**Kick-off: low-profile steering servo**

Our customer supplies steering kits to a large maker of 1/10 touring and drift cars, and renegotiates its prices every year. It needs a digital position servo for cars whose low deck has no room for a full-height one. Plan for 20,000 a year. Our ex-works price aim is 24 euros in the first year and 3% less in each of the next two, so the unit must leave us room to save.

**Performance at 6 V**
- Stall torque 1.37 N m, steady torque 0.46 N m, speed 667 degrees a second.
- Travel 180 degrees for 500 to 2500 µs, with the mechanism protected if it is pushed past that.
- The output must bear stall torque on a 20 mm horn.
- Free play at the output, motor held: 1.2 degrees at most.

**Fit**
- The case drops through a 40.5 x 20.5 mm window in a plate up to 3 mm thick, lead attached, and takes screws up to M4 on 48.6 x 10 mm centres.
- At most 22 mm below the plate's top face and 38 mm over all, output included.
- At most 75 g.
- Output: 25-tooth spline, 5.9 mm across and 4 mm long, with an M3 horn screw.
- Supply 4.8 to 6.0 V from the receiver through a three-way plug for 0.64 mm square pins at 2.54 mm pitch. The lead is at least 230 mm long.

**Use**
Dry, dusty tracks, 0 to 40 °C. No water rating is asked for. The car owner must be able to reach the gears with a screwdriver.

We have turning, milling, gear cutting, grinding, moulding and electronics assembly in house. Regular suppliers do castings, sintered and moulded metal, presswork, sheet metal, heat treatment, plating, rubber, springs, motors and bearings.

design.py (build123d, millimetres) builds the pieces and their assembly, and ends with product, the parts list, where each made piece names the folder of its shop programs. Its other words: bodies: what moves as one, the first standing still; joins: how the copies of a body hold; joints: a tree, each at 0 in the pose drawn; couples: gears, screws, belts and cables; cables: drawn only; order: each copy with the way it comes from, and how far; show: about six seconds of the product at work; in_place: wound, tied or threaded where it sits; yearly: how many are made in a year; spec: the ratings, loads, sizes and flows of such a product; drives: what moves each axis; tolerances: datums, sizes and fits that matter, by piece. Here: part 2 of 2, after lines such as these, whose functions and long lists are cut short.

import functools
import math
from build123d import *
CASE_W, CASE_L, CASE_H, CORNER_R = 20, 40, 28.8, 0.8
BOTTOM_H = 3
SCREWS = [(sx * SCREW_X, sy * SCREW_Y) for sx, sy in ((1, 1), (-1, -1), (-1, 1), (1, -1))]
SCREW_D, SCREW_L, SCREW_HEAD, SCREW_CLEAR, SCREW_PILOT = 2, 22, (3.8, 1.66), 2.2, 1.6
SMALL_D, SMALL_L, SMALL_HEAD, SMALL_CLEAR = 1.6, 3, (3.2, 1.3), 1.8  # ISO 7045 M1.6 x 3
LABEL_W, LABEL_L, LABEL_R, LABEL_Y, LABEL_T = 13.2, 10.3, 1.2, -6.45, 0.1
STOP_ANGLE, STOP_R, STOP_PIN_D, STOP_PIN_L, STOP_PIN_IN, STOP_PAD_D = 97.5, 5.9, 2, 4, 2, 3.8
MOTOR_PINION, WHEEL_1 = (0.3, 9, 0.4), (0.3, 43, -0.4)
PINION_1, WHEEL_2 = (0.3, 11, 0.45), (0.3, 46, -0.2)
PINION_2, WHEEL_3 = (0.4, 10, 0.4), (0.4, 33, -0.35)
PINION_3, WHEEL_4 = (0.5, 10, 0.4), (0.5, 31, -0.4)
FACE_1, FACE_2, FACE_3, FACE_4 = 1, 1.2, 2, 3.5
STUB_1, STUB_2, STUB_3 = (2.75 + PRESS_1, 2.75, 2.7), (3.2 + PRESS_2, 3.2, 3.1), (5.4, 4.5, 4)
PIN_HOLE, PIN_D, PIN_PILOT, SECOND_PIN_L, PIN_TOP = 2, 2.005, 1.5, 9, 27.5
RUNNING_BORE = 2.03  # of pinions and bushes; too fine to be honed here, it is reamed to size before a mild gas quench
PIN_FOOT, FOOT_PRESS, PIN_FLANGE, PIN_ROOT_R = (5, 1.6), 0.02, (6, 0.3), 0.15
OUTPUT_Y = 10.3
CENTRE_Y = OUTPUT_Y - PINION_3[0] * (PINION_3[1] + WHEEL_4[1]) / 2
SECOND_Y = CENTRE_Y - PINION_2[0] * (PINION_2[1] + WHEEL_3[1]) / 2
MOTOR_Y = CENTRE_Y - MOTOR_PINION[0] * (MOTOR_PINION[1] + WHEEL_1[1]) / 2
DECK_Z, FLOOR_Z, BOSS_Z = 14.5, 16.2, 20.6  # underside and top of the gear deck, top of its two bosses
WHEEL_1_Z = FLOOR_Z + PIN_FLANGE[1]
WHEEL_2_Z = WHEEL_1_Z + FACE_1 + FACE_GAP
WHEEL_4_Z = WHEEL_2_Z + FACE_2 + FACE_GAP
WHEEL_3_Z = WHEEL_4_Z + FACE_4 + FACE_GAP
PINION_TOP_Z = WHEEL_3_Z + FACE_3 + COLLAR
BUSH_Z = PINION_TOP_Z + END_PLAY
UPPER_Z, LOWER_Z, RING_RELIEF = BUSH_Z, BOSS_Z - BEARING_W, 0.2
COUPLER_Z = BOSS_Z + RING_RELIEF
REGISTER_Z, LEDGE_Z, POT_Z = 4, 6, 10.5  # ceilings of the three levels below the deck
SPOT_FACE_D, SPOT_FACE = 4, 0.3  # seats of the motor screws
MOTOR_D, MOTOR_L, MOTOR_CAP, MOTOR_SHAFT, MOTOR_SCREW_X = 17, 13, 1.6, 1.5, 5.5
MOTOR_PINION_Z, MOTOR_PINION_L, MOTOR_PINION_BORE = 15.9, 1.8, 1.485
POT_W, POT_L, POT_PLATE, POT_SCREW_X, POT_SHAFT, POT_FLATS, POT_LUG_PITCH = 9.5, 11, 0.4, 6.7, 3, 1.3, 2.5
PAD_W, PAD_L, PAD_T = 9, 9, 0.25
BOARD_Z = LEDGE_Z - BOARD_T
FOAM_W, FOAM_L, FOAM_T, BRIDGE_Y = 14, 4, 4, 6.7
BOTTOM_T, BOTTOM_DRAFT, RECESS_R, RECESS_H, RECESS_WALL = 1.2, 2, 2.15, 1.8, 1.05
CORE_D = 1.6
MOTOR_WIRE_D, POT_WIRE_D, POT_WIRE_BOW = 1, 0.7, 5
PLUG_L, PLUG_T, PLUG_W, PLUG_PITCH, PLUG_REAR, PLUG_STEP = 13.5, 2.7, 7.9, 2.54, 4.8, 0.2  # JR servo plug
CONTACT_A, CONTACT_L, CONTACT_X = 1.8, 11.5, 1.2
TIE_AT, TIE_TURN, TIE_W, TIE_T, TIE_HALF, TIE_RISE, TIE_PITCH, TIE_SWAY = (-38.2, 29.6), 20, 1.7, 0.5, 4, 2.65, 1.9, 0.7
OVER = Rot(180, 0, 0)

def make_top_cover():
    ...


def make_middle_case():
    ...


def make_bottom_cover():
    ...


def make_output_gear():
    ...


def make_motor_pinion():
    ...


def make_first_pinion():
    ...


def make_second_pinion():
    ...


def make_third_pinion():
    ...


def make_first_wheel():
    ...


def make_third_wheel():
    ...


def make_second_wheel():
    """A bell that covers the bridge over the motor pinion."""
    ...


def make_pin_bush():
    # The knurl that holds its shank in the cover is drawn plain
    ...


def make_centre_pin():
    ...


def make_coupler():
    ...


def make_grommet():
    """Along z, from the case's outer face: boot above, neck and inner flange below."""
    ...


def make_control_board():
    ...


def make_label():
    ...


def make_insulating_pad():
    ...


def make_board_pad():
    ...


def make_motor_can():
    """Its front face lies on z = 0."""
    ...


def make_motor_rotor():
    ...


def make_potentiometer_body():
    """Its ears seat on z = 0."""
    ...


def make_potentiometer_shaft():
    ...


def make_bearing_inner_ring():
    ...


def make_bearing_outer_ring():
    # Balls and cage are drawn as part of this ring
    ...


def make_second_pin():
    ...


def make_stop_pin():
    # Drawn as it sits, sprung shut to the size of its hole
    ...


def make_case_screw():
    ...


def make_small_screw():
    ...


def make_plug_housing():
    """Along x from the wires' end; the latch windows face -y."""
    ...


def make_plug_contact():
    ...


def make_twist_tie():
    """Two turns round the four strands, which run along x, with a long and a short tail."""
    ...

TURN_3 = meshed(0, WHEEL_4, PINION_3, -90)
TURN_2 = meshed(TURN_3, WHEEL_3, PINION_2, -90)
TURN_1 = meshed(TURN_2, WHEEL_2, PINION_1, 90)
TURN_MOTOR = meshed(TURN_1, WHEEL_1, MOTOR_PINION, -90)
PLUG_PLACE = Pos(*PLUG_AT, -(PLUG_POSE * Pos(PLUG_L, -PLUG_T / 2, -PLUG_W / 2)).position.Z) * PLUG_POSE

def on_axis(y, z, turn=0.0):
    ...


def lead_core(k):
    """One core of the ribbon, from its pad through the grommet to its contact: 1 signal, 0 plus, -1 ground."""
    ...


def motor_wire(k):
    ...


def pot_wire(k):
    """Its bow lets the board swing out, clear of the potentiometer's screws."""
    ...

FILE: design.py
if __name__ == "__main__":
    case_screw, small_screw, pin_bush, plug_contact = make_case_screw(), make_small_screw(), make_pin_bush(), make_plug_contact()
    inner_ring, outer_ring = make_bearing_inner_ring(), make_bearing_outer_ring()
    assembly = Compound(children=[
        Location() * make_middle_case(),  # Middle case-1
        Location() * make_top_cover(),  # Top cover-1
        Location() * make_bottom_cover(),  # Bottom cover-1
        *[Pos(x, y, RECESS_H) * OVER * case_screw for x, y in SCREWS],  # Case screw
        on_axis(LABEL_Y, CASE_H) * make_label(),  # Label-1
        on_axis(MOTOR_Y, DECK_Z) * make_motor_can(),  # Motor can-1
        on_axis(MOTOR_Y, DECK_Z) * make_motor_rotor(),  # Motor rotor-1
        on_axis(MOTOR_Y, MOTOR_PINION_Z, TURN_MOTOR) * make_motor_pinion(),  # Motor pinion-1
        *[Pos(x, MOTOR_Y, FLOOR_Z - SPOT_FACE) * small_screw for x in (MOTOR_SCREW_X, -MOTOR_SCREW_X)],  # Small screw
        *[Pos(x, OUTPUT_Y, POT_Z - POT_PLATE) * OVER * small_screw for x in (POT_SCREW_X, -POT_SCREW_X)],  # Small screw
        on_axis(CENTRE_Y, FLOOR_Z) * make_centre_pin(),  # Centre pin-1
        on_axis(SECOND_Y, PIN_TOP) * make_second_pin(),  # Second pin-1
        *[on_axis(y, BUSH_Z) * pin_bush for y in (CENTRE_Y, SECOND_Y)],  # Pin bush
        on_axis(CENTRE_Y, WHEEL_1_Z, TURN_1) * make_first_wheel(),  # First wheel-1
        on_axis(CENTRE_Y, WHEEL_4_Z, TURN_1) * OVER * make_first_pinion(),  # First pinion-1
        on_axis(SECOND_Y, WHEEL_2_Z, TURN_2) * make_second_wheel(),  # Second wheel-1
        on_axis(SECOND_Y, PINION_TOP_Z, TURN_2) * OVER * make_second_pinion(),  # Second pinion-1
        on_axis(CENTRE_Y, WHEEL_3_Z, TURN_3) * make_third_wheel(),  # Third wheel-1
        on_axis(CENTRE_Y, WHEEL_4_Z, TURN_3) * make_third_pinion(),  # Third pinion-1
        on_axis(OUTPUT_Y, LOWER_Z) * make_output_gear(),  # Output gear-1
        on_axis(OUTPUT_Y + STOP_R, WHEEL_4_Z + FACE_4 - STOP_PIN_IN) * make_stop_pin(),  # Stop pin-1
        on_axis(OUTPUT_Y, COUPLER_Z) * make_coupler(),  # Coupler-1
        *[on_axis(OUTPUT_Y, z) * inner_ring for z in (UPPER_Z, LOWER_Z)],  # Bearing inner ring
        *[on_axis(OUTPUT_Y, z) * outer_ring for z in (UPPER_Z, LOWER_Z)],  # Bearing outer ring
        on_axis(OUTPUT_Y, POT_Z) * make_potentiometer_body(),  # Potentiometer body-1
        on_axis(OUTPUT_Y, POT_Z) * make_potentiometer_shaft(),  # Potentiometer shaft-1
        on_axis(OUTPUT_Y, POT_Z - POT_PLATE - PAD_T) * make_insulating_pad(),  # Insulating pad-1
        on_axis(0, BOARD_Z) * make_control_board(),  # Control board-1
        on_axis(BRIDGE_Y, BOTTOM_T) * make_board_pad(),  # Board pad-1
        Location((0, CASE_L / 2, BOTTOM_H), (-90, 0, 0)) * make_grommet(),  # Grommet-1
        PLUG_PLACE * make_plug_housing(),  # Plug housing-1
        *[PLUG_PLACE * Pos(CONTACT_X, 0, k * PLUG_PITCH) * plug_contact for k in (1, 0, -1)],  # Plug contact
        Location((*TIE_AT, 0), (0, 0, TIE_TURN)) * make_twist_tie(),  # Twist tie-1
    ])

# Motor and potentiometer are ordered to these figures, which the servo's ratings call for
MOTOR = "brushed iron-core DC motor 17 x 13, 6 V, 22700 rpm, stall 0.0096 N m at 4 A"
POTENTIOMETER = "servo potentiometer 5k linear, 220 deg, with mounting ears"
LEAD = "servo lead 260 mm, 3 x 22 AWG, with JR plug 2.54 mm, 6 V DC, 4 A peak"
BEARING = "ball bearing MR106, 6 x 10 x 2.5"
STALL, STEADY, SPEED = 1.37, 0.46, 667  # N m and degrees a second at 6 V; the steady torque is an estimate, a third of stall
ABOVE, BELOW = [0, 0, 1], [0, 0, -1]


def hinge(name, y, **more):
    return {"name": name, "type": "hinge", "on": "case", "moves": name, "at": [0, y, WHEEL_4_Z], "axis": ABOVE, **more}


def put(copies, way, travel):
    return {"put": copies, "from": way, "travel": travel}


product = {
    "name": "Low-profile digital RC servo SPG3414LV",
    "yearly": 20000,
    "pieces": {
        "Middle case": {"folder": "middle_case", "material": "aluminium 6061-T6", "finish": "#b81e2c anodised"},
        "Top cover": {"folder": "top_cover", "material": "PA6-GF30", "finish": "black plastic"},
        "Bottom cover": {"folder": "bottom_cover", "material": "PA6-GF30", "finish": "black plastic"},
        "Label": {"folder": "label", "material": "PET", "finish": "#f8501e plastic"},
        "Motor pinion": {"folder": "motor_pinion", "material": "alloy steel 42CrMo4", "finish": "steel"},
        "First wheel": {"folder": "first_wheel", "material": "brass C360", "finish": "brass"},
        "First pinion": {"folder": "first_pinion", "material": "case-hardening steel 16MnCr5", "finish": "steel"},
        "Second wheel": {"folder": "second_wheel", "material": "case-hardening steel 16MnCr5", "finish": "steel"},
        "Second pinion": {"folder": "second_pinion", "material": "case-hardening steel 16MnCr5", "finish": "steel"},
        "Third wheel": {"folder": "third_wheel", "material": "case-hardening steel 16MnCr5", "finish": "steel"},
        "Third pinion": {"folder": "third_pinion", "material": "case-hardening steel 16MnCr5", "finish": "steel"},
        "Output gear": {"folder": "output_gear", "material": "case-hardening steel 16MnCr5", "finish": "nickel"},
        "Centre pin": {"folder": "centre_pin", "material": "case-hardening steel 16MnCr5", "finish": "ground steel"},
        "Pin bush": {"folder": "pin_bush", "material": "brass C360", "finish": "brass"},
        "Coupler": {"folder": "coupler", "material": "acetal (POM)", "finish": "white plastic"},
        "Grommet": {"folder": "grommet", "material": "rubber NBR", "finish": "black rubber"},
        "Insulating pad": {"folder": "insulating_pad", "material": "PET", "finish": "white plastic"},
        "Board pad": {"folder": "board_pad", "material": "foam", "finish": "dark grey rubber"},
        "Control board": {"folder": "control_board", "material": "FR4", "finish": "green plastic"},
        "Case screw": {"bought": f"TAPPING {SCREW_D}x{SCREW_L}"},
        "Small screw": {"bought": f"ISO7045 M{SMALL_D}x{SMALL_L}"},
        "Motor can": {"bought": MOTOR, "material": "steel", "finish": "zinc steel", "grams": 9.5,
                      "threads": [{"male": False, "d": SMALL_D, "pitch": 0.35, "from": [x, 0, 0], "to": [x, 0, -2.1]} for x in (MOTOR_SCREW_X, -MOTOR_SCREW_X)]},
        "Motor rotor": {"bought": MOTOR, "material": "steel", "finish": "copper", "grams": 4.5},
        "Potentiometer body": {"bought": POTENTIOMETER, "material": "PBT", "finish": "black plastic", "grams": 1.1},
        "Potentiometer shaft": {"bought": POTENTIOMETER, "material": "brass", "finish": "brass", "grams": 0.6},
        "Second pin": {"bought": f"hardened dowel pin {PIN_HOLE} m6 x {SECOND_PIN_L}, steel, ISO 8734", "material": "hardened steel, 60 HRC", "finish": "ground steel", "grams": 0.2},
        "Stop pin": {"bought": "slotted spring pin ISO 8752 2 x 4, heavy duty, 2.82 kN", "material": "spring steel", "finish": "oiled spring steel", "grams": 0.06},
        "Bearing inner ring": {"bought": BEARING, "material": "bearing steel", "finish": "steel", "grams": 0.2},
        "Bearing outer ring": {"bought": BEARING, "material": "bearing steel", "finish": "steel", "grams": 0.4},
        # The lead comes with its plug on; these grams leave out its 4 g of wire
        "Plug housing": {"bought": LEAD, "material": "PBT", "finish": "black plastic", "grams": 0.3},
        "Plug contact": {"bought": LEAD, "material": "phosphor bronze", "finish": "gold", "grams": 0.08},
        "Twist tie": {"bought": "twist tie, PVC on steel wire, 55 mm", "material": "PVC", "finish": "black plastic", "grams": 0.15},
    },
    "bodies": {
        "case": ["Middle case-1"],
        # The upper inner ring turns with the gear, and the lower one stands with its boss, by the friction of a push fit only
        "output": ["Output gear-1", "Stop pin-1", "Coupler-1", "Potentiometer shaft-1", "Bearing inner ring-1", "Bearing outer ring-2"],
        "gear 3": ["Third pinion-1", "Third wheel-1"],
        "gear 2": ["Second pinion-1", "Second wheel-1"],
        "gear 1": ["First pinion-1", "First wheel-1"],
        "rotor": ["Motor rotor-1", "Motor pinion-1"],
    },
    "joins": [
        ["Motor pinion-1", "Motor rotor-1", "press"],
        *[[f"{n} pinion-1", f"{n} wheel-1", "press"] for n in ("First", "Second", "Third")],
        ["Centre pin-1", "Middle case-1", "press"], ["Second pin-1", "Middle case-1", "press"],
        ["Pin bush-1", "Top cover-1", "press"], ["Pin bush-2", "Top cover-1", "press"],
        # The potentiometer's flats are a light push fit in the coupler, and part from it when the gear is lifted
        ["Stop pin-1", "Output gear-1", "press"], ["Coupler-1", "Output gear-1", "press"], ["Potentiometer shaft-1", "Coupler-1", "press"],
        ["Bearing outer ring-1", "Top cover-1", "press"], ["Bearing outer ring-2", "Output gear-1", "press"],
        ["Label-1", "Top cover-1", "glue"], ["Insulating pad-1", "Potentiometer body-1", "glue"], ["Board pad-1", "Bottom cover-1", "glue"],  # self-adhesive
    ],
    # The output's range is the controller's; the stop pin meets the cover's posts only at STOP_ANGLE, beyond it.
    "joints": [hinge("output", OUTPUT_Y, range=[-90, 90]), hinge("gear 3", CENTRE_Y), hinge("gear 2", SECOND_Y), hinge("gear 1", CENTRE_Y), hinge("rotor", MOTOR_Y)],
    "couples": [
        {"follows": "gear 3", "drive": "output", "ratio": -WHEEL_4[1] / PINION_3[1], "between": ["Third pinion-1", "Output gear-1"]},
        {"follows": "gear 2", "drive": "gear 3", "ratio": -WHEEL_3[1] / PINION_2[1], "between": ["Second pinion-1", "Third wheel-1"]},
        {"follows": "gear 1", "drive": "gear 2", "ratio": -WHEEL_2[1] / PINION_1[1], "between": ["First pinion-1", "Second wheel-1"]},
        {"follows": "rotor", "drive": "gear 1", "ratio": -WHEEL_1[1] / MOTOR_PINION[1], "between": ["Motor pinion-1", "First wheel-1"]},
    ],
    "drives": [{"joint": "output", "by": ["Motor can-1", "Motor rotor-1"], "rated": STEADY, "peak": STALL, "speed": SPEED, "brake": False}],
    # Rails: VBAT, 4.8 to 6 V and 4 A at stall, from the receiver by the red and brown cores to J1; 3.3 V, 10 mA, from regulator U2.
    # Motor: H-bridge Q1 to Q4, by two wires from J2. Potentiometer: 3.3 V, wiper to the controller U1 and ground, by three wires from J3.
    # Command: the orange core to J1 and on to U1. There is no brake and no stop button; taking the supply away stops it.
    # As is usual in this class, it has no fuse or stall protection: only the winding limits the current, and it bears stall for seconds.
    # The lead is one flat ribbon, drawn as three round cores
    "cables": [
        *[{"d": CORE_D, "finish": f"{colour} plastic", "through": lead_core(k)} for k, colour in ((1, "#d86e08"), (0, "#a81014"), (-1, "#2c1c18"))],
        *[{"d": MOTOR_WIRE_D, "finish": f"{colour} plastic", "through": motor_wire(k)} for k, colour in enumerate(("red", "black"))],
        *[{"d": POT_WIRE_D, "finish": f"{colour} plastic", "through": pot_wire(k)} for k, colour in enumerate(("green", "yellow", "red"))],
    ],
    "order": [
        {"put": ["Middle case-1"]},
        put(["Centre pin-1", "Second pin-1"], ABOVE, 8),
        {"group": "motor", "steps": [{"put": ["Motor can-1", "Motor rotor-1"]}, put(["Motor pinion-1"], ABOVE, 4)]},
        put(["@motor"], BELOW, 18),
        put(["Small screw-1", "Small screw-2"], ABOVE, 14),
        put(["Potentiometer body-1", "Potentiometer shaft-1"], BELOW, 22),
        put(["Small screw-3", "Small screw-4"], BELOW, 13),
        put(["Insulating pad-1"], BELOW, 10),
        # The lead is first threaded through the grommet and all eight wires are soldered; board, grommet and plug then go in as one
        put(["Control board-1"], BELOW, 6),
        put(["Grommet-1"], BELOW, 5),
        {"group": "bottom", "steps": [{"put": ["Bottom cover-1"]}, put(["Board pad-1"], ABOVE, 6)]},
        put(["@bottom"], BELOW, 6),
        # The potentiometer is centred with a 1500 us pulse before the gears go in, and teeth and pins are greased
        *[step for n in ("First", "Second") for step in (
            {"group": f"{n.lower()} gear", "steps": [{"put": [f"{n} wheel-1"]}, put([f"{n} pinion-1"], ABOVE, 5)]}, put([f"@{n.lower()} gear"], ABOVE, 12))],
        {"group": "output", "steps": [{"put": ["Output gear-1"]}, put(["Stop pin-1"], ABOVE, 14), put(["Coupler-1"], BELOW, 6),
                                      put(["Bearing inner ring-2", "Bearing outer ring-2"], BELOW, 4)]},
        put(["@output"], ABOVE, 10),
        {"group": "third gear", "steps": [{"put": ["Third pinion-1"]}, put(["Third wheel-1"], ABOVE, 4)]},
        put(["@third gear"], ABOVE, 16),
        {"group": "top", "steps": [{"put": ["Top cover-1"]}, put(["Pin bush-1", "Pin bush-2"], BELOW, 11),
                                   put(["Bearing inner ring-1", "Bearing outer ring-1"], BELOW, 11)]},
        put(["@top"], ABOVE, 17),
        put([f"Case screw-{k}" for k in (1, 2, 3, 4)], BELOW, 25),
        put(["Label-1"], ABOVE, 6),
        put(["Plug housing-1", "Plug contact-1", "Plug contact-2", "Plug contact-3"], [0, 1, 0], 10),
        {"put": ["Twist tie-1"], "in_place": "tied"},
    ],
    "tolerances": {
        **{f"{n} pinion": {"features": [{"at": [0, 0, 1], "d": RUNNING_BORE, "size": [0, 0.02]}]} for n in ("First", "Second", "Third")},
        "First wheel": {"features": [{"at": [0, 0, FACE_1 / 2], "d": STUB_1[1], "size": "H6"}]},
        "Middle case": {"features": [{"at": [0, CENTRE_Y, FLOOR_Z - 1], "d": PIN_FOOT[0], "size": "H6"}]},
        "Motor pinion": {"features": [{"at": [0, 0, 1], "d": MOTOR_PINION_BORE, "size": [0, 0.005]}]},
    },
    "show": [{"move": {"output": 90}, "seconds": 1.2}, {"move": {"output": -90}, "seconds": 2}, {"move": {"output": 45}, "seconds": 1.6}, {"move": {"output": 0}, "seconds": 1}],
    "spec": {"grams": 65, "volts": 6, "loads": [{"joint": "output", "newton_metres": STALL}]},
}
